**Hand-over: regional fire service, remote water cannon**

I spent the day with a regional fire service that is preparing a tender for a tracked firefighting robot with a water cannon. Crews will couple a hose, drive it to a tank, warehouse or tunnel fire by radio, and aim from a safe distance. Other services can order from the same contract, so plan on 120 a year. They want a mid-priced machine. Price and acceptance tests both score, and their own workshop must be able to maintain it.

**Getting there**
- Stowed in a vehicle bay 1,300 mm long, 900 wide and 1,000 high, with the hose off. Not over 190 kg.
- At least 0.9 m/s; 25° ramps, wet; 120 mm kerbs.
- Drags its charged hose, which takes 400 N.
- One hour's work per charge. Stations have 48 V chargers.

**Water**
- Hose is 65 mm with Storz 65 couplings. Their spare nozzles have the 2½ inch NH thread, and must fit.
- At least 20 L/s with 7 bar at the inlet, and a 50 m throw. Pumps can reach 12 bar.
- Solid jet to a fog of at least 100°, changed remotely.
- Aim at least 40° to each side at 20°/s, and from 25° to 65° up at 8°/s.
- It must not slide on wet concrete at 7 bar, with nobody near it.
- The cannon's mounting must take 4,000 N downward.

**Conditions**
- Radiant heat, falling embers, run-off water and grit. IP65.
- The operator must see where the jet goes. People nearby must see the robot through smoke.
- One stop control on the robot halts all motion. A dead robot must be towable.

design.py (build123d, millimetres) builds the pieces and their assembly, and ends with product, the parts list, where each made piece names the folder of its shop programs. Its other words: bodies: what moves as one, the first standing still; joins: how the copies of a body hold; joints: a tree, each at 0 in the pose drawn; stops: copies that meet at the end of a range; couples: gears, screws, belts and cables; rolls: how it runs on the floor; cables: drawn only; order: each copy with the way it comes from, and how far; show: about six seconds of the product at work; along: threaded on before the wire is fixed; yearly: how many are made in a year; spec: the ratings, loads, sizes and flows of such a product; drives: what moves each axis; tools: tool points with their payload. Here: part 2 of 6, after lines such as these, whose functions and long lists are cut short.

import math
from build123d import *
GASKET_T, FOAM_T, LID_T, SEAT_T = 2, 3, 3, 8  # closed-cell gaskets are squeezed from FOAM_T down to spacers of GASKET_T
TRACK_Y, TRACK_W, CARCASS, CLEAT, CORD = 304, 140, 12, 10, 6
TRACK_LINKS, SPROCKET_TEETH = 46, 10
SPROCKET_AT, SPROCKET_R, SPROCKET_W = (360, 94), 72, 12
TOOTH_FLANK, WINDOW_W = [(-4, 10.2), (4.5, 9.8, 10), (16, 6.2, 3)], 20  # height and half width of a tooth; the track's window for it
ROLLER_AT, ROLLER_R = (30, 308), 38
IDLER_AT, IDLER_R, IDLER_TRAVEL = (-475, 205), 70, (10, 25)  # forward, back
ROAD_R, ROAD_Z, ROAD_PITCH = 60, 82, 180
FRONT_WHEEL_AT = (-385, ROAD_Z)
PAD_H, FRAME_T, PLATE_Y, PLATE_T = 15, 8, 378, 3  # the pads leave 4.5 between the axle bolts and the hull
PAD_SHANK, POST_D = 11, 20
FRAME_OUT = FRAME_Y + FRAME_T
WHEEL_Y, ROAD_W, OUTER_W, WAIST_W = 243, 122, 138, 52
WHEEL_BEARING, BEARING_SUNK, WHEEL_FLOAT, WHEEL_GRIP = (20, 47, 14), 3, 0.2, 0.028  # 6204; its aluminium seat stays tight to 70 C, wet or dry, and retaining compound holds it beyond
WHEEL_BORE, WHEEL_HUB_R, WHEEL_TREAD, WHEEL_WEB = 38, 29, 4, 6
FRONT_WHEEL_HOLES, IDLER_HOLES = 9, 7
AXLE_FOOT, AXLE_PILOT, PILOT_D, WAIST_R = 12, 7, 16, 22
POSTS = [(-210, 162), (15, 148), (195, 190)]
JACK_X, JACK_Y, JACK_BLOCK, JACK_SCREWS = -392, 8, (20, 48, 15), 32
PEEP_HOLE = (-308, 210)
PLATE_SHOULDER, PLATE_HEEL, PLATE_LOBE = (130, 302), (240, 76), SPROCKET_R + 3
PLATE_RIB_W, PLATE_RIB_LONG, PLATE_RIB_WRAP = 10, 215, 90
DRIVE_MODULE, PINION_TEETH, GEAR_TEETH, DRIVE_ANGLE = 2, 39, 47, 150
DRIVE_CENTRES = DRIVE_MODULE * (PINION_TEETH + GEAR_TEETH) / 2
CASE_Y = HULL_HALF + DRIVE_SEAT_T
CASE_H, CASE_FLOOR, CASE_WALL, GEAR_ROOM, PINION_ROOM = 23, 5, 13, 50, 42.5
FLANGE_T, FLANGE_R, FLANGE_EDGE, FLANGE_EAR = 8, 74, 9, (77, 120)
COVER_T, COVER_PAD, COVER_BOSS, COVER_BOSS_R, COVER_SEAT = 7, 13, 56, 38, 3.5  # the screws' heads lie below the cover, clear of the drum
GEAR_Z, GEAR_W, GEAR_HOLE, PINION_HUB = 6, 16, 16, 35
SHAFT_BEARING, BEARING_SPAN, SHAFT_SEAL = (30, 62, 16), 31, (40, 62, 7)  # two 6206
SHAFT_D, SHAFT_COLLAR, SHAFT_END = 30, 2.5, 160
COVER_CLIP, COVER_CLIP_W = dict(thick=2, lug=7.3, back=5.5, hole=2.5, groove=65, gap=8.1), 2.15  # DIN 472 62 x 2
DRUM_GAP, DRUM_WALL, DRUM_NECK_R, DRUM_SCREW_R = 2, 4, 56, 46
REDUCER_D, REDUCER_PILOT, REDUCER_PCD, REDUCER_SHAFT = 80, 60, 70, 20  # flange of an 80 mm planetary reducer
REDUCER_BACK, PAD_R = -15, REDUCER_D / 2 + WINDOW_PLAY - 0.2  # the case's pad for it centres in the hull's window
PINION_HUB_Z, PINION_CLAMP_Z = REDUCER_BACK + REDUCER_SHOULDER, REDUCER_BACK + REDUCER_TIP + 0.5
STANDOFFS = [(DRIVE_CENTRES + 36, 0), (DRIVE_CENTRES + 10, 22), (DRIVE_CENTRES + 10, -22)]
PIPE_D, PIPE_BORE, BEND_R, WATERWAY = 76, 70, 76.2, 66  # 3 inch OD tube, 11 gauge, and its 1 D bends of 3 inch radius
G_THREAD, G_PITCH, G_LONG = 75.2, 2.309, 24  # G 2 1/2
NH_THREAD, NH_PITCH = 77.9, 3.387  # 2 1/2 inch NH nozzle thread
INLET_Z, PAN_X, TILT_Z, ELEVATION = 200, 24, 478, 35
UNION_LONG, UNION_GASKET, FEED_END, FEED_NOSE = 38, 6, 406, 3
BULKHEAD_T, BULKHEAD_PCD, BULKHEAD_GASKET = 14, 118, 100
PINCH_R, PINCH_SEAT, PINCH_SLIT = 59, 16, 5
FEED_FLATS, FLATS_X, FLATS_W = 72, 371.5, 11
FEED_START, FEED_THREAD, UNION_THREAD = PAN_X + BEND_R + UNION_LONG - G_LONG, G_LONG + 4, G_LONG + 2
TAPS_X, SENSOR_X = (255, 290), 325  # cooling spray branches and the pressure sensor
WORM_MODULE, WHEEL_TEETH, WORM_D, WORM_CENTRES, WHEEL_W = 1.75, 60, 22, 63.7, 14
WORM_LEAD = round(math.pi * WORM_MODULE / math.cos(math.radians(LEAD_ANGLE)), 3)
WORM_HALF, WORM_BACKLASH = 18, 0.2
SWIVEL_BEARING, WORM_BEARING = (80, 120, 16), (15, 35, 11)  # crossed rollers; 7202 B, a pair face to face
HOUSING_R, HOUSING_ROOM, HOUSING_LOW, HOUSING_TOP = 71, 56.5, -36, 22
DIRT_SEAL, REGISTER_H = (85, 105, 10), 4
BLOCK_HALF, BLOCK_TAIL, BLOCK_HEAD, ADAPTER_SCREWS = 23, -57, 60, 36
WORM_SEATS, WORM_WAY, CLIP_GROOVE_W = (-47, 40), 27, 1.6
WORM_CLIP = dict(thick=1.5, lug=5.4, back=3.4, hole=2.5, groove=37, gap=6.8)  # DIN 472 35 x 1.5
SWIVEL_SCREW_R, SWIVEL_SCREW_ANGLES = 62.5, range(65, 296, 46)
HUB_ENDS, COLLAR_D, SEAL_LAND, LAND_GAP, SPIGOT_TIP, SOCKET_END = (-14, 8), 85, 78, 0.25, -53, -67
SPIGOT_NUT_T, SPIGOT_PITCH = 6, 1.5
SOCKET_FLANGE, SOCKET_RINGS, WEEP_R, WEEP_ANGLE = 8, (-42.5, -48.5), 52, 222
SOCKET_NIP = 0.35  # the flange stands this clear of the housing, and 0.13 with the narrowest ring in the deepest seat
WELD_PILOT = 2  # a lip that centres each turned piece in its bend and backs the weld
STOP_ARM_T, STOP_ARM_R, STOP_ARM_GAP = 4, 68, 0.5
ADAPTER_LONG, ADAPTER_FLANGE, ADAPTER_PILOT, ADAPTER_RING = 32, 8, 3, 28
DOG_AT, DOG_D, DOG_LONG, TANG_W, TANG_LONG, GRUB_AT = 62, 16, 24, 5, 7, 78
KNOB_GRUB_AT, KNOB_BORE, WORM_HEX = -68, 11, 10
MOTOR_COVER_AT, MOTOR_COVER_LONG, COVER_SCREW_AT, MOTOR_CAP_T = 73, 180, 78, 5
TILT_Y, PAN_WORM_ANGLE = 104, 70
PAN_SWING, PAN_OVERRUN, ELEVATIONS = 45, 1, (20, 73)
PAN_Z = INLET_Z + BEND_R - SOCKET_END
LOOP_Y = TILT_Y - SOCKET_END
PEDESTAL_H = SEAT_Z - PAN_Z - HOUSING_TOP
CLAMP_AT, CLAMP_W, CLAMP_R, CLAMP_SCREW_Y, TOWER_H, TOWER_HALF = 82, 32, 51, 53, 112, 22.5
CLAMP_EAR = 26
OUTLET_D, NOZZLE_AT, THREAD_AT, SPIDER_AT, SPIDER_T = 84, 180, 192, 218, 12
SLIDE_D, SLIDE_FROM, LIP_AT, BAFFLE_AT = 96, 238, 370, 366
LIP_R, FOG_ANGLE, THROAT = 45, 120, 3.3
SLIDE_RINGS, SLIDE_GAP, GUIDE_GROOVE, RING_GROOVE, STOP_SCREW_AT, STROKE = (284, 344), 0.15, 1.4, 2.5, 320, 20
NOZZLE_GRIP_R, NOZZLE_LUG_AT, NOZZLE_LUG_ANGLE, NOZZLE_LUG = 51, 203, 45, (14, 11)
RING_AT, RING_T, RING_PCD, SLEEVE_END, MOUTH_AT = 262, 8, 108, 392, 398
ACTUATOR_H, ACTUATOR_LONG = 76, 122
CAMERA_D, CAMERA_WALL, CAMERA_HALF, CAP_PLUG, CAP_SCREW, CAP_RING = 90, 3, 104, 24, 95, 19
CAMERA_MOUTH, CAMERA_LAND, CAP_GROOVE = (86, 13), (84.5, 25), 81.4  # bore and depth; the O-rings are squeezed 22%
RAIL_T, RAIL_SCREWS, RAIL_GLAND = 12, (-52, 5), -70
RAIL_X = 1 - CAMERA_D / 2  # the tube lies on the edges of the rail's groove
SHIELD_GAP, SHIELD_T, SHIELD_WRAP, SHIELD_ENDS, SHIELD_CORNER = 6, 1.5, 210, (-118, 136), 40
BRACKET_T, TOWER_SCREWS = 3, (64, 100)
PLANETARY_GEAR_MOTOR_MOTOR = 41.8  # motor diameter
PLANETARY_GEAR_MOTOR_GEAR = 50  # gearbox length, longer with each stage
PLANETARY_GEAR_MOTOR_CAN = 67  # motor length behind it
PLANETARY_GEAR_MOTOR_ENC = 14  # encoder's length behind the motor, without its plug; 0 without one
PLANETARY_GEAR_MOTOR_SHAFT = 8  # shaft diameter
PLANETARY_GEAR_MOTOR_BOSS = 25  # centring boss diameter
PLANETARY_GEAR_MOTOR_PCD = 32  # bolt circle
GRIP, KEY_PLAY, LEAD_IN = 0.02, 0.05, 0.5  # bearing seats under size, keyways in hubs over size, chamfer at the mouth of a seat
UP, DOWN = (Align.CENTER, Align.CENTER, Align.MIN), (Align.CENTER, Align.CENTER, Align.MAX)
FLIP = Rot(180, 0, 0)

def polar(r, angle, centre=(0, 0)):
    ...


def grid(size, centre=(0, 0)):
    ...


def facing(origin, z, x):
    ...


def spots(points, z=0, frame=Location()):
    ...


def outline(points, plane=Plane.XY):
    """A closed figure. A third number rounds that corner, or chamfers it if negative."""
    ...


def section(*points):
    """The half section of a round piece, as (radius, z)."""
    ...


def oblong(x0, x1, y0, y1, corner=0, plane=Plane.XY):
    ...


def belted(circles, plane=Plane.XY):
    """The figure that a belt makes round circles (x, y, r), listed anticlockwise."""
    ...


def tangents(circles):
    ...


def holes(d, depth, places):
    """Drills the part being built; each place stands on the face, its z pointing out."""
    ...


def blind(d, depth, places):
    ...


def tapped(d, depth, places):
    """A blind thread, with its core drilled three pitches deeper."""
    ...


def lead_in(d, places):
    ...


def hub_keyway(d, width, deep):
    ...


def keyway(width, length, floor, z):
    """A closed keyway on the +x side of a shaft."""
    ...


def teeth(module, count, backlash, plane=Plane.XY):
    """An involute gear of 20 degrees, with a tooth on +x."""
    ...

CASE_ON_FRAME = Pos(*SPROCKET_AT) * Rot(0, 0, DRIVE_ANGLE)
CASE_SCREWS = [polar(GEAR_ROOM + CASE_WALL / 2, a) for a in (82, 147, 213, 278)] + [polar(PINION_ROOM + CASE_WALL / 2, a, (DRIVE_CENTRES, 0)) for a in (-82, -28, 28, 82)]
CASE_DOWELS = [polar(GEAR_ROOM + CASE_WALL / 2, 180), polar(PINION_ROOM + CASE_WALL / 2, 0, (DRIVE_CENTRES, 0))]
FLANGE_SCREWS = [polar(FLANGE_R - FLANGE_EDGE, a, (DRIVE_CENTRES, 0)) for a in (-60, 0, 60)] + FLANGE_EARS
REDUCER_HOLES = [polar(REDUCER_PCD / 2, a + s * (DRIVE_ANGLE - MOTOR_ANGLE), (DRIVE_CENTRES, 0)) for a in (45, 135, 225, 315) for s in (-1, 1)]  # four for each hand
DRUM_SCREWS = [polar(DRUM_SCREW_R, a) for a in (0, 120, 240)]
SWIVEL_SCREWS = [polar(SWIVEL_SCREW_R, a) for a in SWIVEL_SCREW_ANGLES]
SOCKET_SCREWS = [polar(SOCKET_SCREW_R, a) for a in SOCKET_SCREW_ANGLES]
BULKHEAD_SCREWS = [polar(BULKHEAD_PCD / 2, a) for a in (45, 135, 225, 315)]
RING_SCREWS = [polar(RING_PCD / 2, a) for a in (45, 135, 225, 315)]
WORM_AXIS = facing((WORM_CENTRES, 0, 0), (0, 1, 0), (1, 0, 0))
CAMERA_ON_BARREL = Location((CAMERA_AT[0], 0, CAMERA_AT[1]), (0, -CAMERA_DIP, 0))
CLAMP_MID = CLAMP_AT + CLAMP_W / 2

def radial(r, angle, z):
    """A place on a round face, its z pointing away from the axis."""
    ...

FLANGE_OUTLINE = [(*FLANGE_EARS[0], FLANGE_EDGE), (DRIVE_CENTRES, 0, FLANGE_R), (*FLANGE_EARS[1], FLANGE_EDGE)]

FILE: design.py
LOBE_ENDS = [normal for _, _, normal in tangents([(*PLATE_HEEL, 0), (*SPROCKET_AT, PLATE_LOBE), (*PLATE_SHOULDER, 0)])[:2]]


def make_side_plate():
    under, over = (polar(PLATE_LOBE, angle, SPROCKET_AT) for angle in LOBE_ENDS)
    with BuildPart() as plate:
        with BuildSketch():
            add(outline([(-420, 256), (40, 329), (*PLATE_SHOULDER, 40), over, under, (*PLATE_HEEL, 90), (-350, 68), (-440, 150)]))
            with Locations(SPROCKET_AT):
                Circle(PLATE_LOBE)
        extrude(amount=PLATE_T)
        holes(2 * IDLER_R + 30, PLATE_T, spots([IDLER_AT], PLATE_T))
        holes(2 * ROAD_R + 26, PLATE_T, spots([FRONT_WHEEL_AT], PLATE_T))
        holes(146, PLATE_T, spots([(ROLLER_AT[0] + 6, ROLLER_AT[1] + 26)], PLATE_T))
        holes(11, PLATE_T, spots(POSTS, PLATE_T))
        holes(7, PLATE_T, spots(STANDOFFS, PLATE_T, CASE_ON_FRAME))
        holes(42, PLATE_T, spots([SPROCKET_AT], PLATE_T))
        holes(24, PLATE_T, spots([PEEP_HOLE], PLATE_T))
    return plate.part


def make_plate_rib():  # stiffens the side plate's upper rear edge and its lobe
    r, over = PLATE_LOBE - 1 - PLATE_RIB_W / 2, LOBE_ENDS[1]
    knee = polar(r, over, SPROCKET_AT)
    with BuildPart() as rib:
        with BuildSketch():
            with BuildLine(mode=Mode.PRIVATE) as middle:
                Line(polar(PLATE_RIB_LONG, over + 90, knee), knee)
                CenterArc(SPROCKET_AT, r, over, -PLATE_RIB_WRAP)
            SlotArc(middle.wire(), PLATE_RIB_W)
        extrude(amount=PLATE_T, dir=(0, 0, 1))
    return rib.part


def make_frame_post():
    long = PLATE_Y - FRAME_OUT
    with BuildPart() as post:
        revolve(section((0, 0), (POST_D / 2, 0, -0.5), (POST_D / 2, long, -0.5), (0, long)), axis=Axis.Z)
        tapped(10, 22, [Pos(0, 0, long), FLIP])
    return post.part


AXLE_SHOULDER = WHEEL_Y + BEARING_SUNK - FRAME_OUT


def axle_outside(end):
    r = WHEEL_BEARING[0] / 2
    return [(19.5, 0, -0.5), (19.5, AXLE_FOOT, -0.5), (13, AXLE_FOOT), (13, AXLE_SHOULDER), (r, AXLE_SHOULDER), (r, end, -1)]


def axle(wheel_w):
    end = AXLE_SHOULDER + wheel_w - 2 * BEARING_SUNK - 0.5
    with BuildPart() as pin:
        revolve(section((0, -AXLE_PILOT), (PILOT_D / 2, -AXLE_PILOT, -0.5), (PILOT_D / 2, 0), *axle_outside(end), (0, end)), axis=Axis.Z)
        tapped(12, 17 + AXLE_PILOT, [Pos(0, 0, -AXLE_PILOT) * FLIP])
        tapped(8, 19, [Pos(0, 0, end)])
    return pin.part


def make_road_axle():
    return axle(ROAD_W)


def make_outer_axle():
    return axle(OUTER_W)


IDLER_AXLE_LONG = AXLE_SHOULDER + OUTER_W - 2 * BEARING_SUNK + 0.1


def make_idler_axle():  # its foot slides on the frame; a bolt through it, turned from outside, clamps it to a nut that is captive in the slot
    with BuildPart() as pin:
        revolve(section((5.25, 0), *axle_outside(IDLER_AXLE_LONG), (5.25, IDLER_AXLE_LONG)), axis=Axis.Z)
    return pin.part


def sleeve(bore, outside, long):
    with BuildPart() as tube:
        revolve(section((bore / 2, 0), (outside / 2, 0), (outside / 2, long), (bore / 2, long)), axis=Axis.Z)
    return tube.part


def make_road_spacer():
    return sleeve(21, 25, ROAD_W - 2 * (BEARING_SUNK + WHEEL_BEARING[2]))


def make_outer_spacer():
    return sleeve(21, 25, OUTER_W - 2 * (BEARING_SUNK + WHEEL_BEARING[2]))


WAIST = (TRACK_Y - WHEEL_Y - WAIST_W / 2, TRACK_Y - WHEEL_Y + WAIST_W / 2)
WHEEL_RECESS = WAIST[0] - WHEEL_WEB


def wheel_holes(r, count):
    """Size and places of the holes that lighten a wheel from its inner side."""
    return r - WHEEL_TREAD - WHEEL_HUB_R - 2, [polar((r - WHEEL_TREAD + WHEEL_HUB_R) / 2, 360 * k / count) for k in range(count)]


def wheel(r, wide, recesses=(), count=0):
    """Two rims, and between them room for the track's guide lugs. The shoulders of its seats trap it between its bearings."""
    seat, deep, bore, (a, b) = (WHEEL_BEARING[1] - WHEEL_GRIP) / 2, BEARING_SUNK + WHEEL_BEARING[2], WHEEL_BORE / 2, WAIST
    with BuildPart() as body:
        revolve(section((seat, 0, -1), (r, 0, -2), (r, a), (WAIST_R, a), (WAIST_R, b), (r, b), (r, wide, -2), (seat, wide, -1), (seat, wide - deep - WHEEL_FLOAT), (bore, wide - deep - WHEEL_FLOAT), (bore, deep), (seat, deep)), axis=Axis.Z)
        for z in recesses:
            revolve(oblong(WHEEL_HUB_R, r - WHEEL_TREAD, z, z + WHEEL_RECESS, plane=Plane.XZ), axis=Axis.Z, mode=Mode.SUBTRACT)
        if count:
            d, places = wheel_holes(r, count)
            holes(d, wide - WHEEL_WEB, [p * FLIP for p in spots(places)])
    return body.part


def make_road_wheel():
    return wheel(ROAD_R, ROAD_W, (0, ROAD_W - WHEEL_RECESS))


def make_front_wheel():
    return wheel(ROAD_R, OUTER_W, (0,), FRONT_WHEEL_HOLES)


def make_idler():
    return wheel(IDLER_R, OUTER_W, (0,), IDLER_HOLES)


def make_top_roller():
    return wheel(ROLLER_R, OUTER_W)


def make_tension_block():
    with BuildPart() as block:
        Box(*JACK_BLOCK, align=UP)
        holes(6, JACK_BLOCK[2], spots(grid((0, JACK_SCREWS)), JACK_BLOCK[2]))
        holes(8, JACK_BLOCK[0], [radial(JACK_BLOCK[0] / 2, 0, JACK_Y)])
    return block.part


CASE_OUTLINE = [(0, 0, GEAR_ROOM + CASE_WALL), (DRIVE_CENTRES, 0, PINION_ROOM + CASE_WALL)]


def make_gear_case():  # one bore centres the reducer that carries the pinion; closed with liquid gasket and packed with grease
    pad = Pos(DRIVE_CENTRES, 0, REDUCER_BACK)
    with BuildPart() as case:
        extrude(belted(CASE_OUTLINE[:1] + FLANGE_OUTLINE), amount=FLANGE_T)
        extrude(belted(CASE_OUTLINE), amount=CASE_H)
        with Locations(pad):
            Cylinder(PAD_R, -REDUCER_BACK, align=UP)
        chamfer(case.edges().sort_by(Axis.Z)[0], LEAD_IN)
        extrude(belted([(0, 0, GEAR_ROOM), (DRIVE_CENTRES, 0, PINION_ROOM)], Plane.XY.offset(CASE_FLOOR)), amount=CASE_H, mode=Mode.SUBTRACT)
        holes(44, SHAFT_COLLAR, [Pos(0, 0, CASE_FLOOR)])
        holes(50, CASE_FLOOR - REDUCER_BACK, [pad * FLIP])
        holes(REDUCER_PILOT + 0.03, 4, [pad * FLIP])
        lead_in(REDUCER_PILOT + 0.03, [pad * FLIP])
        holes(6.6, CASE_FLOOR - REDUCER_BACK, spots(REDUCER_HOLES, CASE_FLOOR))
        holes(11, 6, spots(REDUCER_HOLES, CASE_FLOOR))
        holes(9, FLANGE_T, spots(FLANGE_SCREWS, FLANGE_T))
        tapped(6, 15, spots(CASE_SCREWS, CASE_H))
        holes(5, 8, spots(CASE_DOWELS, CASE_H))
        blind(4.8, 10, spots(CASE_DOWELS, CASE_H))
    return case.part


COVER_SHOULDER, DRUM_ROOM = BEARING_SPAN + SHAFT_BEARING[2], SPROCKET_R + 4
COVER_BORE = SHAFT_BEARING[1] - GRIP / 2  # K7: the load on the outer rings stands still


def make_case_cover():  # its boss reaches into the inner drum, with both bearings in one bore; a circlip locates the outer one
    pinion = Pos(DRIVE_CENTRES, 0) * FLIP
    with BuildPart() as cover:
        extrude(belted(CASE_OUTLINE), amount=COVER_PAD)
        holes(2 * DRUM_ROOM, COVER_PAD - COVER_T, [Pos(0, 0, COVER_PAD)])
        Cylinder(COVER_BOSS_R, COVER_BOSS, align=UP)
        holes(COVER_BORE, COVER_SHOULDER, [FLIP])
        lead_in(COVER_BORE, [FLIP])
        holes(COVER_CLIP["groove"], COVER_CLIP_W, [Pos(0, 0, BEARING_SPAN)])
        holes(54, COVER_BOSS, [FLIP])
        holes(SHAFT_SEAL[1], SHAFT_SEAL[2], [Pos(0, 0, COVER_BOSS)])
        lead_in(SHAFT_SEAL[1], [Pos(0, 0, COVER_BOSS)])
        holes(28, 2, [pinion])  # room for the pinion's washer and screw
        holes(14, 7, [pinion])
        holes(6.6, COVER_PAD, spots(CASE_SCREWS, COVER_PAD))
        holes(11, COVER_PAD - COVER_SEAT, spots(CASE_SCREWS, COVER_PAD))
        holes(5.03, COVER_PAD, spots(CASE_DOWELS, COVER_PAD))
        holes(6, COVER_PAD, spots(STANDOFFS, COVER_PAD))
    return cover.part


def make_pinion():  # the reducer's shaft alone carries it: 1.1 kN of tooth force, and 2.7 kN at the motor's peak
    r = PINION_HUB / 2
    with BuildPart() as pinion:
        extrude(teeth(DRIVE_MODULE, PINION_TEETH, 0.12, plane=Plane.XY.offset(GEAR_Z)), amount=GEAR_W)
        revolve(section((0, PINION_HUB_Z), (r, PINION_HUB_Z, -LEAD_IN), (r, GEAR_Z), (0, GEAR_Z)), axis=Axis.Z)
        holes(REDUCER_SHAFT + 0.02, CASE_H - PINION_HUB_Z, [Pos(0, 0, CASE_H)])
        holes(28, CASE_H - PINION_CLAMP_Z, [Pos(0, 0, CASE_H)])
        lead_in(REDUCER_SHAFT + 0.02, [Pos(0, 0, PINION_HUB_Z) * FLIP])
        extrude(hub_keyway(REDUCER_SHAFT, 6, 2.8), amount=CASE_H, both=True, mode=Mode.SUBTRACT)
    return pinion.part


def make_final_gear():
    with BuildPart() as gear:
        extrude(teeth(DRIVE_MODULE, GEAR_TEETH, 0.12, plane=Plane.XY.offset(GEAR_Z)), amount=GEAR_W)
        with Locations((0, 0, GEAR_Z)):
            Cylinder(20, CASE_H - GEAR_Z, align=UP)
        holes(SHAFT_D, CASE_H, [Pos(0, 0, CASE_H)])
        lead_in(SHAFT_D, [Pos(0, 0, GEAR_Z) * FLIP])
        extrude(hub_keyway(SHAFT_D, 8, 3.3), amount=CASE_H, mode=Mode.SUBTRACT)
        holes(GEAR_HOLE, GEAR_W, spots([polar(30, a) for a in range(30, 360, 60)], GEAR_Z + GEAR_W))
    return gear.part


SPROCKET_Z = TRACK_Y - SPROCKET_W / 2 - CASE_Y
SLEEVE_Z = CASE_H + COVER_SHOULDER
SHAFT_JOURNAL = SHAFT_D + GRIP / 2
GEAR_KEY, SPROCKET_KEY = (GEAR_Z + 10.5, 12), (SPROCKET_Z + SPROCKET_W / 2, SPROCKET_W)  # middle and length of the square-ended keys
KEY_LONG = 16  # in the worm wheels


def make_sprocket_shaft():  # k5 under gear and bearings; its end bolt clamps all that it carries to the collar
    r, journal, tail = SHAFT_D / 2 - 0.02, SHAFT_JOURNAL / 2, GEAR_Z - SHAFT_COLLAR
    with BuildPart() as shaft:
        revolve(section((0, tail), (19.5, tail, -0.5), (19.5, GEAR_Z), (journal, GEAR_Z), (journal, SLEEVE_Z - 0.5), (r, SLEEVE_Z), (r, SHAFT_END - 0.5, -1), (0, SHAFT_END - 0.5)), axis=Axis.Z)
        for z, long in (GEAR_KEY, SPROCKET_KEY):
            extrude(keyway(8, long + 8, SHAFT_D / 2 - 4, z), amount=5, mode=Mode.SUBTRACT)
        tapped(12, 26, [Pos(0, 0, SHAFT_END - 0.5)])
    return shaft.part


def make_bearing_spacer():
    return sleeve(SHAFT_D + 1, 40, BEARING_SPAN - SHAFT_BEARING[2])


def make_seal_sleeve():  # an O-ring keeps water from passing under it
    long, r = SPROCKET_Z - SLEEVE_Z, SHAFT_SEAL[0] / 2
    with BuildPart() as ring:
        revolve(section((SHAFT_D / 2 + 0.03, 2.7), (16.6, 2.7), (16.6, 0, -0.3), (r, 0, -1), (r, long, -0.5), (SHAFT_D / 2 + 0.03, long, -0.5)), axis=Axis.Z)
    return ring.part


def make_shaft_spacer():
    long, bore, r = SHAFT_END - SPROCKET_Z - SPROCKET_W, SHAFT_D / 2 + 0.05, SHAFT_SEAL[0] / 2
    with BuildPart() as spacer:
        revolve(section((bore, 0, -LEAD_IN), (r, 0, -LEAD_IN), (r, long), (bore, long)), axis=Axis.Z)
    return spacer.part


DRUM_RIM = (WAIST_W - SPROCKET_W) / 2


def make_track_drum():  # one is screwed to each side of the sprocket, so both halves of the track lie on what turns
    bore, long, t = SHAFT_SEAL[0] / 2 + 0.05, SPROCKET_Z - CASE_H - COVER_T - DRUM_GAP, DRUM_WALL
    with BuildPart() as drum:
        revolve(section((bore, 0, -LEAD_IN), (DRUM_NECK_R, 0, -1), (DRUM_NECK_R, DRUM_RIM), (SPROCKET_R, DRUM_RIM, -2), (SPROCKET_R, long, -2), (SPROCKET_R - t, long), (SPROCKET_R - t, DRUM_RIM + t),
                        (DRUM_NECK_R - t, DRUM_RIM + t, -1), (DRUM_NECK_R - t, t), (bore, t, -LEAD_IN)), axis=Axis.Z)
        holes(6.6, t, spots(DRUM_SCREWS, t))
    return drum.part


# The teeth stand through the track's windows and push on its steel drive bars: 1540 N at the motor's peak is 28 MPa on a single flank.
# Four of them are in mesh, and their flanks of 17 degrees need 10 N in the slack run, where the track's 800 N of tension leaves 30
def make_sprocket():
    flank = [(SPROCKET_R + high, half, *corner) for high, half, *corner in TOOTH_FLANK]
    with BuildPart() as sprocket:
        with BuildSketch():
            Circle(SPROCKET_R)
            with PolarLocations(0, SPROCKET_TEETH):
                add(outline([(x, -y, *corner) for x, y, *corner in flank] + flank[::-1]))
            with PolarLocations(41, 6, 30):
                Circle(14, mode=Mode.SUBTRACT)
            Circle(SHAFT_D / 2, mode=Mode.SUBTRACT)
        extrude(amount=SPROCKET_W)
        lead_in(SHAFT_D, [FLIP])
        extrude(hub_keyway(SHAFT_D, 8, 3.3), amount=SPROCKET_W, mode=Mode.SUBTRACT)
        holes(6, SPROCKET_W, spots(DRUM_SCREWS, SPROCKET_W) + spots(DRUM_SCREWS, SPROCKET_W, Rot(0, 0, 180)))
    return sprocket.part


# Waterway and swivels


def weld_pilot(end, out):
    """The lip at a turned piece's end, from the waterway outward; out is the way along z that it points."""
    r = PIPE_BORE / 2 - 0.2
    return [(WATERWAY / 2, end + out * WELD_PILOT), (r, end + out * WELD_PILOT, -LEAD_IN), (r, end)]


def make_feed_pipe():  # G 2 1/2 at both ends
    long, r, run = FEED_END - FEED_START, G_THREAD / 2, FEED_THREAD + 1
    with BuildPart() as pipe:
        revolve(section((33.05, 0), (r - 1.6, 0, -0.5), (r - 1.6, FEED_NOSE), (r, FEED_NOSE + 1.6), (r, run), (38.05, run), (38.05, long - run), (r, long - run), (r, long, -1.5), (33.05, long)), axis=Axis.Z)
        holes(9.73, 8, [radial(38.05, 0, x - FEED_START) for x in (*TAPS_X, SENSOR_X)])
        with Locations(*[radial(FEED_FLATS / 2, a, FLATS_X - FEED_START) for a in (0, 180)]):
            Box(FLATS_W, PIPE_D, 5, align=UP, mode=Mode.SUBTRACT)  # for a spanner, before the bulkhead ring goes on
    return pipe.part


def make_pipe_union():  # G 2 1/2
    floor = UNION_LONG - G_LONG - UNION_GASKET
    with BuildPart() as union:
        revolve(section(*weld_pilot(0, -1), (PIPE_D / 2, 0), (PIPE_D / 2, 2), (43, 7), (43, UNION_LONG, -1), (G_THREAD / 2, UNION_LONG), (G_THREAD / 2, UNION_LONG - UNION_THREAD), (38, UNION_LONG - UNION_THREAD), (38, floor), (WATERWAY / 2, floor)), axis=Axis.Z)
    return union.part


PINCH = facing((PINCH_SEAT, PINCH_R, BULKHEAD_T / 2), (1, 0, 0), (0, 0, 1))
PINCH_NOTCH = (PINCH_SEAT, PINCH_SEAT + 35, PINCH_R - 8.5, PINCH_R + 11, 3.2)


def make_bulkhead_ring():  # it settles on the pipe in its wide holes and is pinched onto it, so the hose's pull and twist go into the hull
    recess = BULKHEAD_GASKET / 2 + 0.5
    with BuildPart() as ring:
        revolve(section((recess, 0), (68, 0, -0.5), (68, BULKHEAD_T, -1), (38.1, BULKHEAD_T, -0.5), (38.1, GASKET_T, -0.5), (recess, GASKET_T)), axis=Axis.Z)
        holes(8, BULKHEAD_T, spots(BULKHEAD_SCREWS, BULKHEAD_T))
        extrude(oblong(-PINCH_SLIT / 2, PINCH_SLIT / 2, 0, 70), amount=BULKHEAD_T, mode=Mode.SUBTRACT)
        extrude(oblong(*PINCH_NOTCH), amount=BULKHEAD_T, mode=Mode.SUBTRACT)
        holes(6.6, PINCH_SEAT, [PINCH])
        tapped(6, 14, [PINCH * Pos(0, 0, -PINCH_SEAT - PINCH_SLIT / 2)])
    return ring.part


def make_bulkhead_gasket():  # stretched over the pipe
    return sleeve(PIPE_D - 1.5, BULKHEAD_GASKET, FOAM_T)


def make_loop_pipe():
    return sleeve(PIPE_BORE, PIPE_D, LOOP_Y - BEND_R)


# 12 bar on the seal land and the jet's 1600 N load the crossed rollers with 9 kN at most, a fifth of their static rating
BEARING_Z = HUB_ENDS[0] - SWIVEL_BEARING[2]
SPIGOT_THREAD = (BEARING_Z - SPIGOT_NUT_T - 1, BEARING_Z - 0.65)
LAND_ENDS = (SPIGOT_TIP - 1, SPIGOT_THREAD[0] - 2.5)


def spigot(top):  # the wheel lies between the weld and the bearing's seat
    r, (start, end) = SWIVEL_BEARING[0] / 2, SPIGOT_THREAD
    relief = ((r, end), (r - 1.2, end), (r - 1.2, BEARING_Z + 2), (r, BEARING_Z + 2))
    with BuildPart() as tube:
        revolve(section((WATERWAY / 2, SPIGOT_TIP, -1), (SEAL_LAND / 2 - 0.8, SPIGOT_TIP), (SEAL_LAND / 2, SPIGOT_TIP + 2), (SEAL_LAND / 2, start), (r, start + 1), *relief,
                        (r, HUB_ENDS[1]), (COLLAR_D / 2, HUB_ENDS[1], -0.8), (COLLAR_D / 2, top, -1.5), *weld_pilot(top, 1)[::-1]), axis=Axis.Z)
        extrude(keyway(6, KEY_LONG, r - 3.5, sum(HUB_ENDS) / 2), amount=5, mode=Mode.SUBTRACT)
    return tube.part


def make_pan_spigot():
    return spigot(TILT_Z - BEND_R - PAN_Z)


def make_tilt_spigot():
    return spigot(TILT_Y - BEND_R)


def make_spigot_nut():  # M80 x 1.5; it clamps the bearing's inner ring and the wheel to the collar
    r = SWIVEL_BEARING[0] / 2
    with BuildPart() as ring:
        revolve(section((r, 0), (r + 7, 0, -0.5), (r + 7, SPIGOT_NUT_T, -0.5), (r, SPIGOT_NUT_T)), axis=Axis.Z)
        holes(3, SPIGOT_NUT_T, spots([polar(r + 3.5, a) for a in (45, 135, 225, 315)], SPIGOT_NUT_T))  # for a pin spanner
    return ring.part


def make_stop_arm():  # meets a screw's head just past each end of pan and of tilt
    half = polar(SWIVEL_SCREW_R, SWIVEL_SCREW_ANGLES[0] - PAN_SWING - PAN_OVERRUN)[1] - CAP_HEADS[6][0] / 2
    with BuildPart() as arm:
        extrude(oblong(COLLAR_D / 2 - 12, STOP_ARM_R, -half, half, 4), amount=STOP_ARM_T)
        holes(COLLAR_D, STOP_ARM_T, [Pos(0, 0, STOP_ARM_T)])
    return arm.part


def make_swivel_socket():  # its screws draw the register onto the bearing's split outer ring, and onto nothing else; what passes the seals leaves by the weep hole, short of the bearing
    register, land, floor, back = SWIVEL_BEARING[1] / 2 - 0.03, SEAL_LAND / 2 + LAND_GAP, SPIGOT_THREAD[0] - 0.5, HOUSING_LOW - SOCKET_FLANGE
    grooves = [p for z in SOCKET_RINGS for p in ((land, z + 2), (41.5, z + 2), (41.5, z - 2), (land, z - 2))]
    with BuildPart() as socket:
        revolve(section(*weld_pilot(SOCKET_END, -1), (PIPE_D / 2, SOCKET_END), (PIPE_D / 2, SOCKET_END + 7), (46, SOCKET_END + 10), (46, back), (HOUSING_R, back, -0.5), (HOUSING_R, HOUSING_LOW - SOCKET_NIP),
                        (register, HOUSING_LOW - SOCKET_NIP), (register, BEARING_Z, -0.8), (55, BEARING_Z, -0.5), (55, floor), (40.5, floor), (land, LAND_ENDS[1]), *grooves, (land, LAND_ENDS[0]), (WATERWAY / 2, LAND_ENDS[0])), axis=Axis.Z)
        holes(5.5, SOCKET_FLANGE, spots(SOCKET_SCREWS, HOUSING_LOW))
        holes(5, floor - back, spots([polar(WEEP_R, WEEP_ANGLE)], floor))
    return socket.part


HOUSING_BLOCK = (0, WORM_CENTRES + BLOCK_HALF, BLOCK_TAIL, BLOCK_HEAD)
CLIP_GROOVES = (WORM_SEATS[0] - CLIP_GROOVE_W, WORM_SEATS[1] + WORM_BEARING[2])
SEAT_FLOORS = (WORM_SEATS[0] + WORM_BEARING[2] + 0.5, WORM_SEATS[1] - 0.5)
NIPPLE = facing((WORM_CENTRES + BLOCK_HALF, 0, 0), (1, 0, 0), (0, 1, 0))


def make_worm_housing():
    under, top, seat = Pos(0, 0, HOUSING_LOW) * FLIP, Pos(0, 0, HOUSING_TOP), WORM_BEARING[1] - GRIP
    tail, head = WORM_AXIS * Pos(0, 0, BLOCK_TAIL) * FLIP, WORM_AXIS * Pos(0, 0, BLOCK_HEAD)
    with BuildPart() as housing:
        with BuildSketch(Plane.XY.offset(HOUSING_LOW)) as plan:
            Circle(HOUSING_R)
            add(oblong(*HOUSING_BLOCK))
            fillet(plan.vertices().filter_by_position(Axis.X, WORM_CENTRES, 2 * WORM_CENTRES), 2)
            fillet(plan.vertices().filter_by_position(Axis.X, 1, WORM_CENTRES), 11)
        extrude(amount=HOUSING_TOP - HOUSING_LOW)
        for d, z in ((SWIVEL_BEARING[1], HUB_ENDS[0]), (2 * HOUSING_ROOM, HUB_ENDS[1] + 1), (COLLAR_D + 2, HOUSING_TOP)):
            holes(d, z - HOUSING_LOW, [under])
        holes(DIRT_SEAL[1], DIRT_SEAL[2], [top])  # for the tilt's seal, or the register of the pan's pedestal
        holes(WORM_WAY, BLOCK_HEAD - BLOCK_TAIL, [head])
        holes(seat, SEAT_FLOORS[0] - BLOCK_TAIL, [tail])
        holes(seat, BLOCK_HEAD - SEAT_FLOORS[1], [head])
        lead_in(SWIVEL_BEARING[1], [under])
        lead_in(DIRT_SEAL[1], [top])
        lead_in(seat, [head, tail])
        holes(WORM_CLIP["groove"], CLIP_GROOVE_W, [WORM_AXIS * Pos(0, 0, z + CLIP_GROOVE_W) for z in CLIP_GROOVES])
        tapped(6, 16, spots(SWIVEL_SCREWS, HOUSING_TOP))
        tapped(5, 13, [p * FLIP for p in spots(SOCKET_SCREWS, HOUSING_LOW)])
        tapped(4, 9, spots(grid((ADAPTER_SCREWS, ADAPTER_SCREWS)), 0, head))
        holes(6, 11, [NIPPLE])
    return housing.part


WHEEL_R = WORM_CENTRES - WORM_D / 2
WHEEL_RIM = WHEEL_R + 1.5 * WORM_MODULE


def wheel_gap(z):
    """The section at z of the gap that a hob of the worm's own shape leaves on the wheel's +x."""
    slope, rise = math.tan(math.radians(20)), WORM_LEAD / math.tau
    floor = WORM_CENTRES - math.sqrt((WORM_D / 2 + 1.25 * WORM_MODULE) ** 2 - z**2)

    def flank(x, side):
        out = WORM_CENTRES - x
        r = math.hypot(out, z)
        y = rise * math.atan2(z, out) + side * (WORM_LEAD / 4 + WORM_BACKLASH / 2 - (r - WORM_D / 2) * slope)
        touch = (WHEEL_R - x) / (rise * z / r**2 + side * slope * out / r)
        return Vector(x, touch, z).rotate(Axis.Z, math.degrees((y - touch) / WHEEL_R))

    left, right = ([flank(x, side) for x in (floor, (floor + WHEEL_RIM) / 2, WHEEL_RIM)] for side in (-1, 1))
    return Face(Wire([Edge.make_three_point_arc(*left), Edge.make_line(left[2], right[2]), Edge.make_three_point_arc(*right[::-1]), Edge.make_line(right[0], left[0])]))


def make_worm_wheel():  # its throat wraps the worm, so two teeth bear along lines: 300 MPa at 80 N m
    with BuildPart() as gap:
        loft([wheel_gap((WHEEL_W + 0.4) * k / 6) for k in range(-3, 4)])
    with BuildPart() as wheel:
        Cylinder(WHEEL_RIM, WHEEL_W)
        Torus(WORM_CENTRES, WORM_D / 2 - WORM_MODULE, mode=Mode.SUBTRACT)
        revolve(oblong(0, 46, *HUB_ENDS, plane=Plane.XZ), axis=Axis.Z)
        holes(SWIVEL_BEARING[0] + 0.1, HUB_ENDS[1] - HUB_ENDS[0], [Pos(0, 0, HUB_ENDS[1])])
        lead_in(SWIVEL_BEARING[0] + 0.1, [Pos(0, 0, HUB_ENDS[1])])
        extrude(hub_keyway(SWIVEL_BEARING[0], 6, 2.8), amount=-HUB_ENDS[0], both=True, mode=Mode.SUBTRACT)
        with PolarLocations(0, WHEEL_TEETH, 180 / WHEEL_TEETH):
            add(gap.part, mode=Mode.SUBTRACT)
    return wheel.part


WORM_TIP, WORM_ROOT = WORM_D / 2 + WORM_MODULE, WORM_D / 2 - 1.25 * WORM_MODULE
WORM_GAP = WORM_LEAD / 2 - 2.5 * WORM_MODULE * math.tan(math.radians(20))  # width of the thread's groove at its root
WORM_ENDS, WORM_SHOULDERS = (KNOB_GRUB_AT - 16, DOG_AT + TANG_LONG), (KNOB_GRUB_AT + 9, DOG_AT - 1)
WORM_JOURNAL, HEX_END, TANG_PLAY = WORM_BEARING[0] + GRIP / 2, KNOB_GRUB_AT + 4, 0.1


def make_worm():  # single start, right hand; a tang for the motor, and a hexagon for a 10 mm ratchet spanner
    r, body, first, last, tail = WORM_JOURNAL / 2, WORM_ROOT - 0.2, WORM_SEATS[0] + WORM_BEARING[2], WORM_SEATS[1], KNOB_BORE / 2 - 0.02
    flank = WORM_GAP / 2 + (WORM_TIP + 0.3 - WORM_ROOT) * math.tan(math.radians(20))
    groove = section((WORM_ROOT, -WORM_GAP / 2), (WORM_TIP + 0.3, -flank), (WORM_TIP + 0.3, flank), (WORM_ROOT, WORM_GAP / 2))
    turn = Solid.sweep(groove.face(), Wire([Edge.make_helix(WORM_LEAD, WORM_LEAD, WORM_D / 2)]), is_frenet=True)
    with BuildPart() as worm:
        revolve(section((0, WORM_ENDS[0]), (tail, WORM_ENDS[0], -0.8), (tail, WORM_SHOULDERS[0]), (r, WORM_SHOULDERS[0], -LEAD_IN), (r, first), (body, first), (body, -WORM_HALF), (WORM_TIP, -WORM_HALF),
                        (WORM_TIP, WORM_HALF), (body, WORM_HALF), (body, last), (r, last), (r, WORM_ENDS[1], -LEAD_IN), (0, WORM_ENDS[1])), axis=Axis.Z)
        with BuildSketch(Plane.XY.offset(WORM_ENDS[0])):
            Circle(KNOB_BORE)
            RegularPolygon(WORM_HEX / 2, 6, major_radius=False, rotation=30, mode=Mode.SUBTRACT)
        extrude(amount=HEX_END - WORM_ENDS[0], mode=Mode.SUBTRACT)
        with BuildSketch(Plane.XY.offset(WORM_SHOULDERS[1])):
            Circle(DOG_D)
            Rectangle(TANG_W - TANG_PLAY, DOG_D, mode=Mode.SUBTRACT)
        extrude(amount=WORM_ENDS[1] - WORM_SHOULDERS[1], mode=Mode.SUBTRACT)
        for k in range(-4, 4):
            add(Pos(0, 0, k * WORM_LEAD) * turn, mode=Mode.SUBTRACT)
    return worm.part


def make_motor_dog():  # set on the flat of the motor's shaft at the bench; its slot slides over the worm's tang
    bore = PLANETARY_GEAR_MOTOR_SHAFT / 2 + 0.01
    with BuildPart() as dog:
        revolve(section((bore, 0), (DOG_D / 2, 0, -1), (DOG_D / 2, DOG_LONG, -0.5), (bore, DOG_LONG)), axis=Axis.Z)
        Box(TANG_W, DOG_D, TANG_LONG + 0.5, align=UP, mode=Mode.SUBTRACT)
        holes(4, 5, [radial(DOG_D / 2, 0, GRUB_AT - DOG_AT)])
    return dog.part


MOTOR_SCREWS = [polar(PLANETARY_GEAR_MOTOR_PCD / 2, a) for a in (45, 135, 225, 315)]
ADAPTER_R, ADAPTER_GROOVE, ADAPTER_PILOT_R = 21.9, (20.8, 2), WORM_BEARING[1] / 2 - 0.05

MOTOR_SOCKET = (0, PLANETARY_GEAR_MOTOR_MOTOR * 0.2, BLOCK_HEAD + ADAPTER_LONG + PLANETARY_GEAR_MOTOR_GEAR + PLANETARY_GEAR_MOTOR_CAN + PLANETARY_GEAR_MOTOR_ENC + 4.5)


def make_motor_adapter():
    floor, wide = ADAPTER_GROOVE
    with BuildPart() as adapter:
        extrude(oblong(-22, 22, -22, 22, 2), amount=ADAPTER_FLANGE)
        revolve(section((0, -ADAPTER_PILOT), (ADAPTER_PILOT_R, -ADAPTER_PILOT, -LEAD_IN), (ADAPTER_PILOT_R, 0), (ADAPTER_R, 0), (ADAPTER_R, ADAPTER_LONG, -LEAD_IN), (0, ADAPTER_LONG)), axis=Axis.Z)
        revolve(oblong(floor, ADAPTER_R, ADAPTER_RING - wide / 2, ADAPTER_RING + wide / 2, plane=Plane.XZ), axis=Axis.Z, mode=Mode.SUBTRACT)  # for the cover's O-ring
        holes(DOG_D + 2, ADAPTER_LONG + ADAPTER_PILOT, [Pos(0, 0, ADAPTER_LONG)])
        holes(PLANETARY_GEAR_MOTOR_BOSS + 0.1, 3, [Pos(0, 0, ADAPTER_LONG)])
        lead_in(PLANETARY_GEAR_MOTOR_BOSS + 0.1, [Pos(0, 0, ADAPTER_LONG)])
        holes(4.5, ADAPTER_FLANGE, spots(grid((ADAPTER_SCREWS, ADAPTER_SCREWS)), ADAPTER_FLANGE))
        holes(4.3, ADAPTER_LONG, spots(MOTOR_SCREWS, ADAPTER_LONG))
        holes(7.5, ADAPTER_PILOT + 9, [p * FLIP for p in spots(MOTOR_SCREWS, -ADAPTER_PILOT)])
        tapped(3, 7, [radial(ADAPTER_R, a, COVER_SCREW_AT - BLOCK_HEAD) for a in (90, 270)])
    return adapter.part


def make_motor_cover():  # 1 1/2 inch pipe, bored for its O-ring; the wider mouth keeps the screw holes off the ring
    r, bore, land = 24.15, 21.55, ADAPTER_R + 0.1
    with BuildPart() as cover:
        revolve(section((land + 0.5, 0, -0.3), (r, 0), (r, MOTOR_COVER_LONG), (bore, MOTOR_COVER_LONG), (bore, 20), (land, 20), (land, 11), (land + 0.5, 9)), axis=Axis.Z)
        holes(3.4, 4, [radial(r, a, COVER_SCREW_AT - MOTOR_COVER_AT) for a in (90, 270)])
    return cover.part


def make_motor_cap():  # its gland is in line with the motor's socket
    with BuildPart() as cap:
        revolve(section((0, -3), (21.3, -3, -0.5), (21.3, 0), (24.15, 0), (24.15, MOTOR_CAP_T, -1), (0, MOTOR_CAP_T)), axis=Axis.Z)
        holes(12, MOTOR_CAP_T + 3, spots([MOTOR_SOCKET[:2]], MOTOR_CAP_T))
    return cap.part


def make_hand_knob():  # knurled
    with BuildPart() as knob:
        revolve(section((KNOB_BORE / 2, -9), (17, -9, -2), (17, 9, -1), (KNOB_BORE / 2, 9)), axis=Axis.Z)
        holes(5, 13, [radial(17, 0, 0)])
    return knob.part


def make_pan_pedestal():
    top, seat, register = PEDESTAL_H + SEAT_T, DIRT_SEAL[1] / 2, DIRT_SEAL[1] / 2 - 0.03
    with BuildPart() as pedestal:
        revolve(section((48, -REGISTER_H), (register, -REGISTER_H, -0.5), (register, 0), (69, 0, -0.5), (69, PEDESTAL_H, -0.5), (56.5, PEDESTAL_H), (56.5, top, -0.8), (seat, top, -0.8), (seat, top - DIRT_SEAL[2]), (48, top - DIRT_SEAL[2])), axis=Axis.Z)
        holes(6.6, PEDESTAL_H, spots(SWIVEL_SCREWS, PEDESTAL_H))
    return pedestal.part


# Barrel


def make_outlet():  # 2 1/2 inch NH
    r, groove = OUTLET_D / 2, NOZZLE_AT + 4
    with BuildPart() as outlet:
        revolve(section(*weld_pilot(BEND_R, -1), (PIPE_D / 2, BEND_R), (r, BEND_R + 4), (r, groove), (r - 2, groove), (r - 2, groove + 3.3), (r, groove + 3.3), (r, THREAD_AT - 0.5, -1), (36.4, THREAD_AT - 0.5), (36.4, THREAD_AT + 5.5), (NH_THREAD / 2, THREAD_AT + 5.5), (NH_THREAD / 2, SPIDER_AT, -2.3), (WATERWAY / 2, SPIDER_AT)), axis=Axis.Z)
    return outlet.part


def throat(r, gap=0):
    """A point of the cone that the water leaves by, or of one that lies a gap ahead of it."""
    half = math.radians(FOG_ANGLE / 2)
    return (r, round(LIP_AT + (r - LIP_R) / math.tan(half) + gap / math.sin(half), 2))


NOZZLE_LUGS = [radial(NOZZLE_GRIP_R, NOZZLE_LUG_ANGLE + a, NOZZLE_LUG_AT) for a in (0, 180)]


def make_nozzle_body():  # 2 1/2 inch NH
    r, grip = SLIDE_D / 2, NOZZLE_GRIP_R
    groove = lambda z, deep: ((r, z - 2), (r - deep, z - 2), (r - deep, z + 2), (r, z + 2))
    race = ((r, STOP_SCREW_AT - STROKE - 3), (r - 4, STOP_SCREW_AT - STROKE - 3), (r - 4, STOP_SCREW_AT + 3), (r, STOP_SCREW_AT + 3))
    band = ((grip, NOZZLE_AT + 3), (grip - 2, NOZZLE_AT + 3), (grip - 2, NOZZLE_AT + 9), (grip, NOZZLE_AT + 9))
    inside = (throat(LIP_R), throat(WATERWAY / 2), (WATERWAY / 2, SPIDER_AT + SPIDER_T), (36.5, SPIDER_AT + SPIDER_T), (36.5, SPIDER_AT + 6), (39.2, SPIDER_AT + 6), (39.2, SPIDER_AT), (NH_THREAD / 2, SPIDER_AT), (NH_THREAD / 2, THREAD_AT), (OUTLET_D / 2 + 0.1, THREAD_AT))
    with BuildPart() as body:
        revolve(section((OUTLET_D / 2 + 0.1, NOZZLE_AT, -1), (grip, NOZZLE_AT, -1), *band, (grip, SLIDE_FROM, -1), (r, SLIDE_FROM), *groove(SLIDE_RINGS[0], GUIDE_GROOVE), *race, *groove(SLIDE_RINGS[1], RING_GROOVE), (r, LIP_AT, -1.5), *inside), axis=Axis.Z)
        tapped(6, 6.5, NOZZLE_LUGS)
    return body.part


def make_spider():
    with BuildPart() as spider:
        with BuildSketch() as plan:
            Rectangle(80, 9)
            Rectangle(9, 80)
            Circle(12)
            Circle(36.3, mode=Mode.INTERSECT)
            Circle(5.25, mode=Mode.SUBTRACT)
        extrude(amount=SPIDER_T)
    return spider.part


def make_baffle_stem():
    start = SPIDER_AT + SPIDER_T
    with BuildPart() as stem:
        revolve(section((0, SPIDER_AT - 15), (5, SPIDER_AT - 15, -1), (5, start - 3), (3.9, start - 3), (3.9, start), (7.5, start), (7.5, BAFFLE_AT - 8), (3.9, BAFFLE_AT - 8), (3.9, BAFFLE_AT - 5), (5, BAFFLE_AT - 5), (5, BAFFLE_AT + 12, -1), (0, BAFFLE_AT + 12)), axis=Axis.Z)
    return stem.part


# The throat sets the recoil at 132 N a bar. On wet concrete (friction 0.55) the 168 kg robot stands against 1200 N at its lowest aim, so against the 1060 N of 8 bar.
# Above that the controller reads the pressure sensor and holds the barrel up: 30 degrees at 10 bar, and 36 at 12 bar (1590 N against 1860) or without a signal.
# With the panel's switch set for a spare nozzle it keeps the barrel at 62 degrees or more, where no recoil can slide the robot
def make_baffle():  # the throat of 740 mm2 passes 25 L/s at 7 bar and 32 L/s at 12
    with BuildPart() as baffle:
        revolve(section((5, BAFFLE_AT - 5), (5.25, BAFFLE_AT - 5), (5.25, BAFFLE_AT - 8), (9, BAFFLE_AT - 8), throat(35, THROAT), throat(44, THROAT), (44, BAFFLE_AT + 12, -0.5), (5, BAFFLE_AT + 12)), axis=Axis.Z)
    return baffle.part


SLEEVE_AT = RING_AT + RING_T


def make_pattern_sleeve():  # forward, its bore turns the cone into a jet; back, it lets the fog out
    r = SLIDE_D / 2 + SLIDE_GAP  # it rides on a PTFE ring and on one O-ring, squeezed 12% and fitted with silicone grease
    with BuildPart() as tube:
        revolve(section((r, SLEEVE_AT, -1.5), (59.5, SLEEVE_AT, -0.5), (64.5, SLEEVE_END - 22), (64.5, SLEEVE_END - 6), (59.4, SLEEVE_END - 6), (59.4, SLEEVE_END - 3), (60, SLEEVE_END - 3), (60, SLEEVE_END, -0.8), (r, SLEEVE_END, -1.5)), axis=Axis.Z)
        tapped(4, 11, [p * FLIP for p in spots(RING_SCREWS, SLEEVE_AT)])
        holes(6, 17, [radial(63, 180, STOP_SCREW_AT)])
    return tube.part


def make_bumper():  # snaps into the sleeve's groove
    with BuildPart() as bumper:
        revolve(section((59.45, SLEEVE_END - 6, -0.8), (68, SLEEVE_END - 6, -1.5), (68, MOUTH_AT, 4), (62, MOUTH_AT), (55, SLEEVE_END), (60.05, SLEEVE_END), (60.05, SLEEVE_END - 3.15), (59.45, SLEEVE_END - 3.15)), axis=Axis.Z)
    return bumper.part


def make_actuator_ring():
    with BuildPart() as ring:
        with BuildSketch():
            Circle(62)
            with Locations((ACTUATOR_H - 12, 0)):
                SlotCenterToCenter(24, 22)
            Circle(SLIDE_D / 2 + 0.5, mode=Mode.SUBTRACT)
        extrude(amount=RING_T)
        holes(4.5, RING_T, spots(RING_SCREWS, RING_T))
        holes(6.6, RING_T, spots([(ACTUATOR_H, 0)], RING_T))
    return ring.part


def clamp_half(tower):
    """Half of the barrel clamp; the two stand 2 mm apart when tight."""
    ear = CLAMP_SCREW_Y + 7
    with BuildPart() as half:
        with BuildSketch() as plan:
            Circle(CLAMP_R)
            add(oblong(-20, CLAMP_EAR, -ear, ear, 2))
            if tower:
                add(oblong(0, TOWER_H, -TOWER_HALF, TOWER_HALF, 4))
            fillet([v for v in plan.vertices() if v.X > 0 and abs(math.hypot(v.X, v.Y) - CLAMP_R) < 0.01 and abs(v.Y) > 1], 5.5)
            add(oblong(-100, 1, -100, 100), mode=Mode.SUBTRACT)
            Circle(OUTLET_D / 2, mode=Mode.SUBTRACT)
        extrude(amount=CLAMP_W / 2, both=True)
        holes(6 if tower else 6.6, CLAMP_EAR, [facing((CLAMP_EAR, y, 0), (1, 0, 0), (0, 0, 1)) for y in (-CLAMP_SCREW_Y, CLAMP_SCREW_Y)])
        if tower:
            holes(6.6, CLAMP_W, [Pos(ACTUATOR_H, 0, CLAMP_W / 2)])
            tapped(6, 13, [facing((x, s * TOWER_HALF, 0), (0, s, 0), (1, 0, 0)) for x in TOWER_SCREWS for s in (-1, 1)])
    return half.part


def make_clamp_saddle():
    return clamp_half(True)


def make_clamp_cap():
    return clamp_half(False)


BRACKET_SCREW_PLACES = [CAMERA_ON_BARREL.inverse() * facing((x, s * (TOWER_HALF + BRACKET_T), CLAMP_MID), (0, s, 0), (1, 0, 0)) for x in TOWER_SCREWS for s in (-1, 1)]
RAIL_SCREW_PLACES = [facing((RAIL_X - RAIL_T / 2, s * TOWER_HALF, z), (0, s, 0), (1, 0, 0)) for z in RAIL_SCREWS for s in (-1, 1)]


def make_camera_cheek():
    top, back, front = RAIL_X + 2, RAIL_SCREWS[0] - 10, RAIL_SCREWS[1] + 16
    with BuildPart() as cheek:
        extrude(outline([(top, back, 4), (top - 44, back, 10), (top - 100, 10, 10), (top - 100, 46, 8), (top - 46, 46, 10), (top - 32, front, 4), (top, front, 4)]), amount=BRACKET_T)
        for d, screws in ((6.6, BRACKET_SCREW_PLACES), (5.5, RAIL_SCREW_PLACES)):
            holes(d, BRACKET_T, spots([(at.position.X, at.position.Z) for at in screws[::2]], BRACKET_T))
    return cheek.part


def make_camera_rail():
    under = RAIL_T - RAIL_X
    with BuildPart() as rail:
        extrude(oblong(RAIL_X - RAIL_T, RAIL_X, -TOWER_HALF, TOWER_HALF), amount=CAMERA_HALF - 0.5, both=True)
        width = math.sqrt((CAMERA_D / 2) ** 2 - RAIL_X**2)
        extrude(oblong(RAIL_X - 1.5, 0, -width, width), amount=CAMERA_HALF, both=True, mode=Mode.SUBTRACT)
        holes(5.5, RAIL_T, [radial(under, 180, z) for z in (-CAP_SCREW, CAP_SCREW)])
        tapped(5, 11, RAIL_SCREW_PLACES)
        holes(12, RAIL_T, [radial(under, 180, RAIL_GLAND)])
    return rail.part


def make_camera_tube():  # each end is bored for its O-ring, which passes the screw holes free in the wider mouth and meets a cone of 15 degrees
    (mouth, clear), (land, deep) = CAMERA_MOUTH, CAMERA_LAND
    end = [(CAMERA_D / 2, 0, 0), (mouth / 2, 0, -0.3), (mouth / 2, clear, 0), (land / 2, clear + 2.8, 0), (land / 2, deep, 0), (CAMERA_D / 2 - CAMERA_WALL, deep, 0)]
    with BuildPart() as tube:
        revolve(section(*[(r, s * (CAMERA_HALF - z), corner) for s in (1, -1) for r, z, corner in end[::s]]), axis=Axis.Z)
        holes(5.5, 5, [radial(CAMERA_D / 2, a, z) for a in (0, 180) for z in (-CAP_SCREW, CAP_SCREW)])
        holes(12, 6, [radial(CAMERA_D / 2, 180, RAIL_GLAND)])
    return tube.part


PLUG_R, NECK_R = CAMERA_LAND[0] / 2 - 0.06, CAMERA_MOUTH[0] / 2 - 0.06
CAP_PROFILE = [(PLUG_R, -CAP_PLUG, -1), (PLUG_R, -CAP_RING - 1.4), (CAP_GROOVE / 2, -CAP_RING - 1.4), (CAP_GROOVE / 2, -CAP_RING + 1.4), (PLUG_R, -CAP_RING + 1.4),
               (PLUG_R, -CAMERA_MOUTH[1] - 1), (NECK_R, -CAMERA_MOUTH[1]), (NECK_R, 0), (CAMERA_D / 2 + 2, 0)]


def make_camera_back():
    with BuildPart() as cap:
        revolve(section((25, -CAP_PLUG), *CAP_PROFILE, (CAMERA_D / 2 + 2, 36, 30), (0, 36), (0, 22), (25, 22)), axis=Axis.Z)
        tapped(5, 13.5, [radial(NECK_R, a, CAP_SCREW - CAMERA_HALF) for a in (0, 180)])
    return cap.part


def make_camera_front():
    with BuildPart() as cap:
        revolve(section((20, -CAP_PLUG), *CAP_PROFILE, (CAMERA_D / 2 + 2, 16, 8), (30.5, 16, -1), (30.5, 10), (20, 10)), axis=Axis.Z)
        tapped(5, 13.5, [radial(NECK_R, a, CAP_SCREW - CAMERA_HALF) for a in (0, 180)])
        tapped(3, 7, [p * FLIP for p in spots(grid((0, 54)), -CAP_PLUG)])
    return cap.part


SHIELD_R = CAMERA_D / 2 + SHIELD_GAP
SHIELD_HEM = polar(SHIELD_R + SHIELD_T, SHIELD_WRAP / 2)[0] - 1  # the rounded corners of its peak run out just below its edges


def make_sun_shield():
    with BuildPart() as shield:
        revolve(oblong(SHIELD_R, SHIELD_R + SHIELD_T, *SHIELD_ENDS, plane=Plane.XZ.rotated((0, 0, -SHIELD_WRAP / 2))), axis=Axis.Z, revolution_arc=SHIELD_WRAP)
        extrude(outline([(SHIELD_HEM, SHIELD_ENDS[0]), (CAMERA_D, SHIELD_ENDS[0]), (CAMERA_D, SHIELD_ENDS[1]), (SHIELD_HEM, SHIELD_ENDS[1], SHIELD_CORNER)], Plane.XZ), amount=CAMERA_D, both=True, mode=Mode.INTERSECT)
        holes(5.5, 3, [radial(SHIELD_R + SHIELD_T, 0, z) for z in (-CAP_SCREW, CAP_SCREW)])
    return shield.part


# Bought parts

HEXAGONS = {6: (10, 4), 8: (13, 5.3), 10: (16, 6.4), 12: (18, 7.5)}
CAP_HEADS = {3: (5.5, 2.5), 4: (7, 3), 5: (8.5, 4), 6: (10, 5), 8: (13, 6)}
BUTTON_HEADS = {3: (5.7, 1.65, 2), 4: (7.6, 2.2, 2.5), 5: (9.5, 2.75, 3), 6: (10.5, 3.3, 4), 8: (14, 4.4, 5)}


def hexagon(flats, z=0):
    with BuildSketch(Plane.XY.offset(z)) as sketch:
        RegularPolygon(flats / 2, 6, major_radius=False)
    return sketch.sketch


def shank(d, long):
    return section((0, -long), (d / 2, -long, -0.1 * d), (d / 2, 0), (0, 0))


def hex_bolt(d, long):  # ISO 4017
    flats, high = HEXAGONS[d]
    with BuildPart() as bolt:
        extrude(hexagon(flats), amount=high)
        revolve(section((0, 0), (0.6 * flats, 0), (0.6 * flats, high - 0.08 * flats), (flats / 2, high), (0, high)), axis=Axis.Z, mode=Mode.INTERSECT)
        revolve(shank(d, long), axis=Axis.Z)
    return bolt.part


def cap_screw(d, long):  # ISO 4762
    head, key = CAP_HEADS[d]
    with BuildPart() as screw:
        revolve(section((0, 0), (head / 2, 0), (head / 2, d, -0.08 * d), (0, d)), axis=Axis.Z)
        revolve(shank(d, long), axis=Axis.Z)
        extrude(hexagon(key, d), amount=-0.55 * d, mode=Mode.SUBTRACT)
    return screw.part
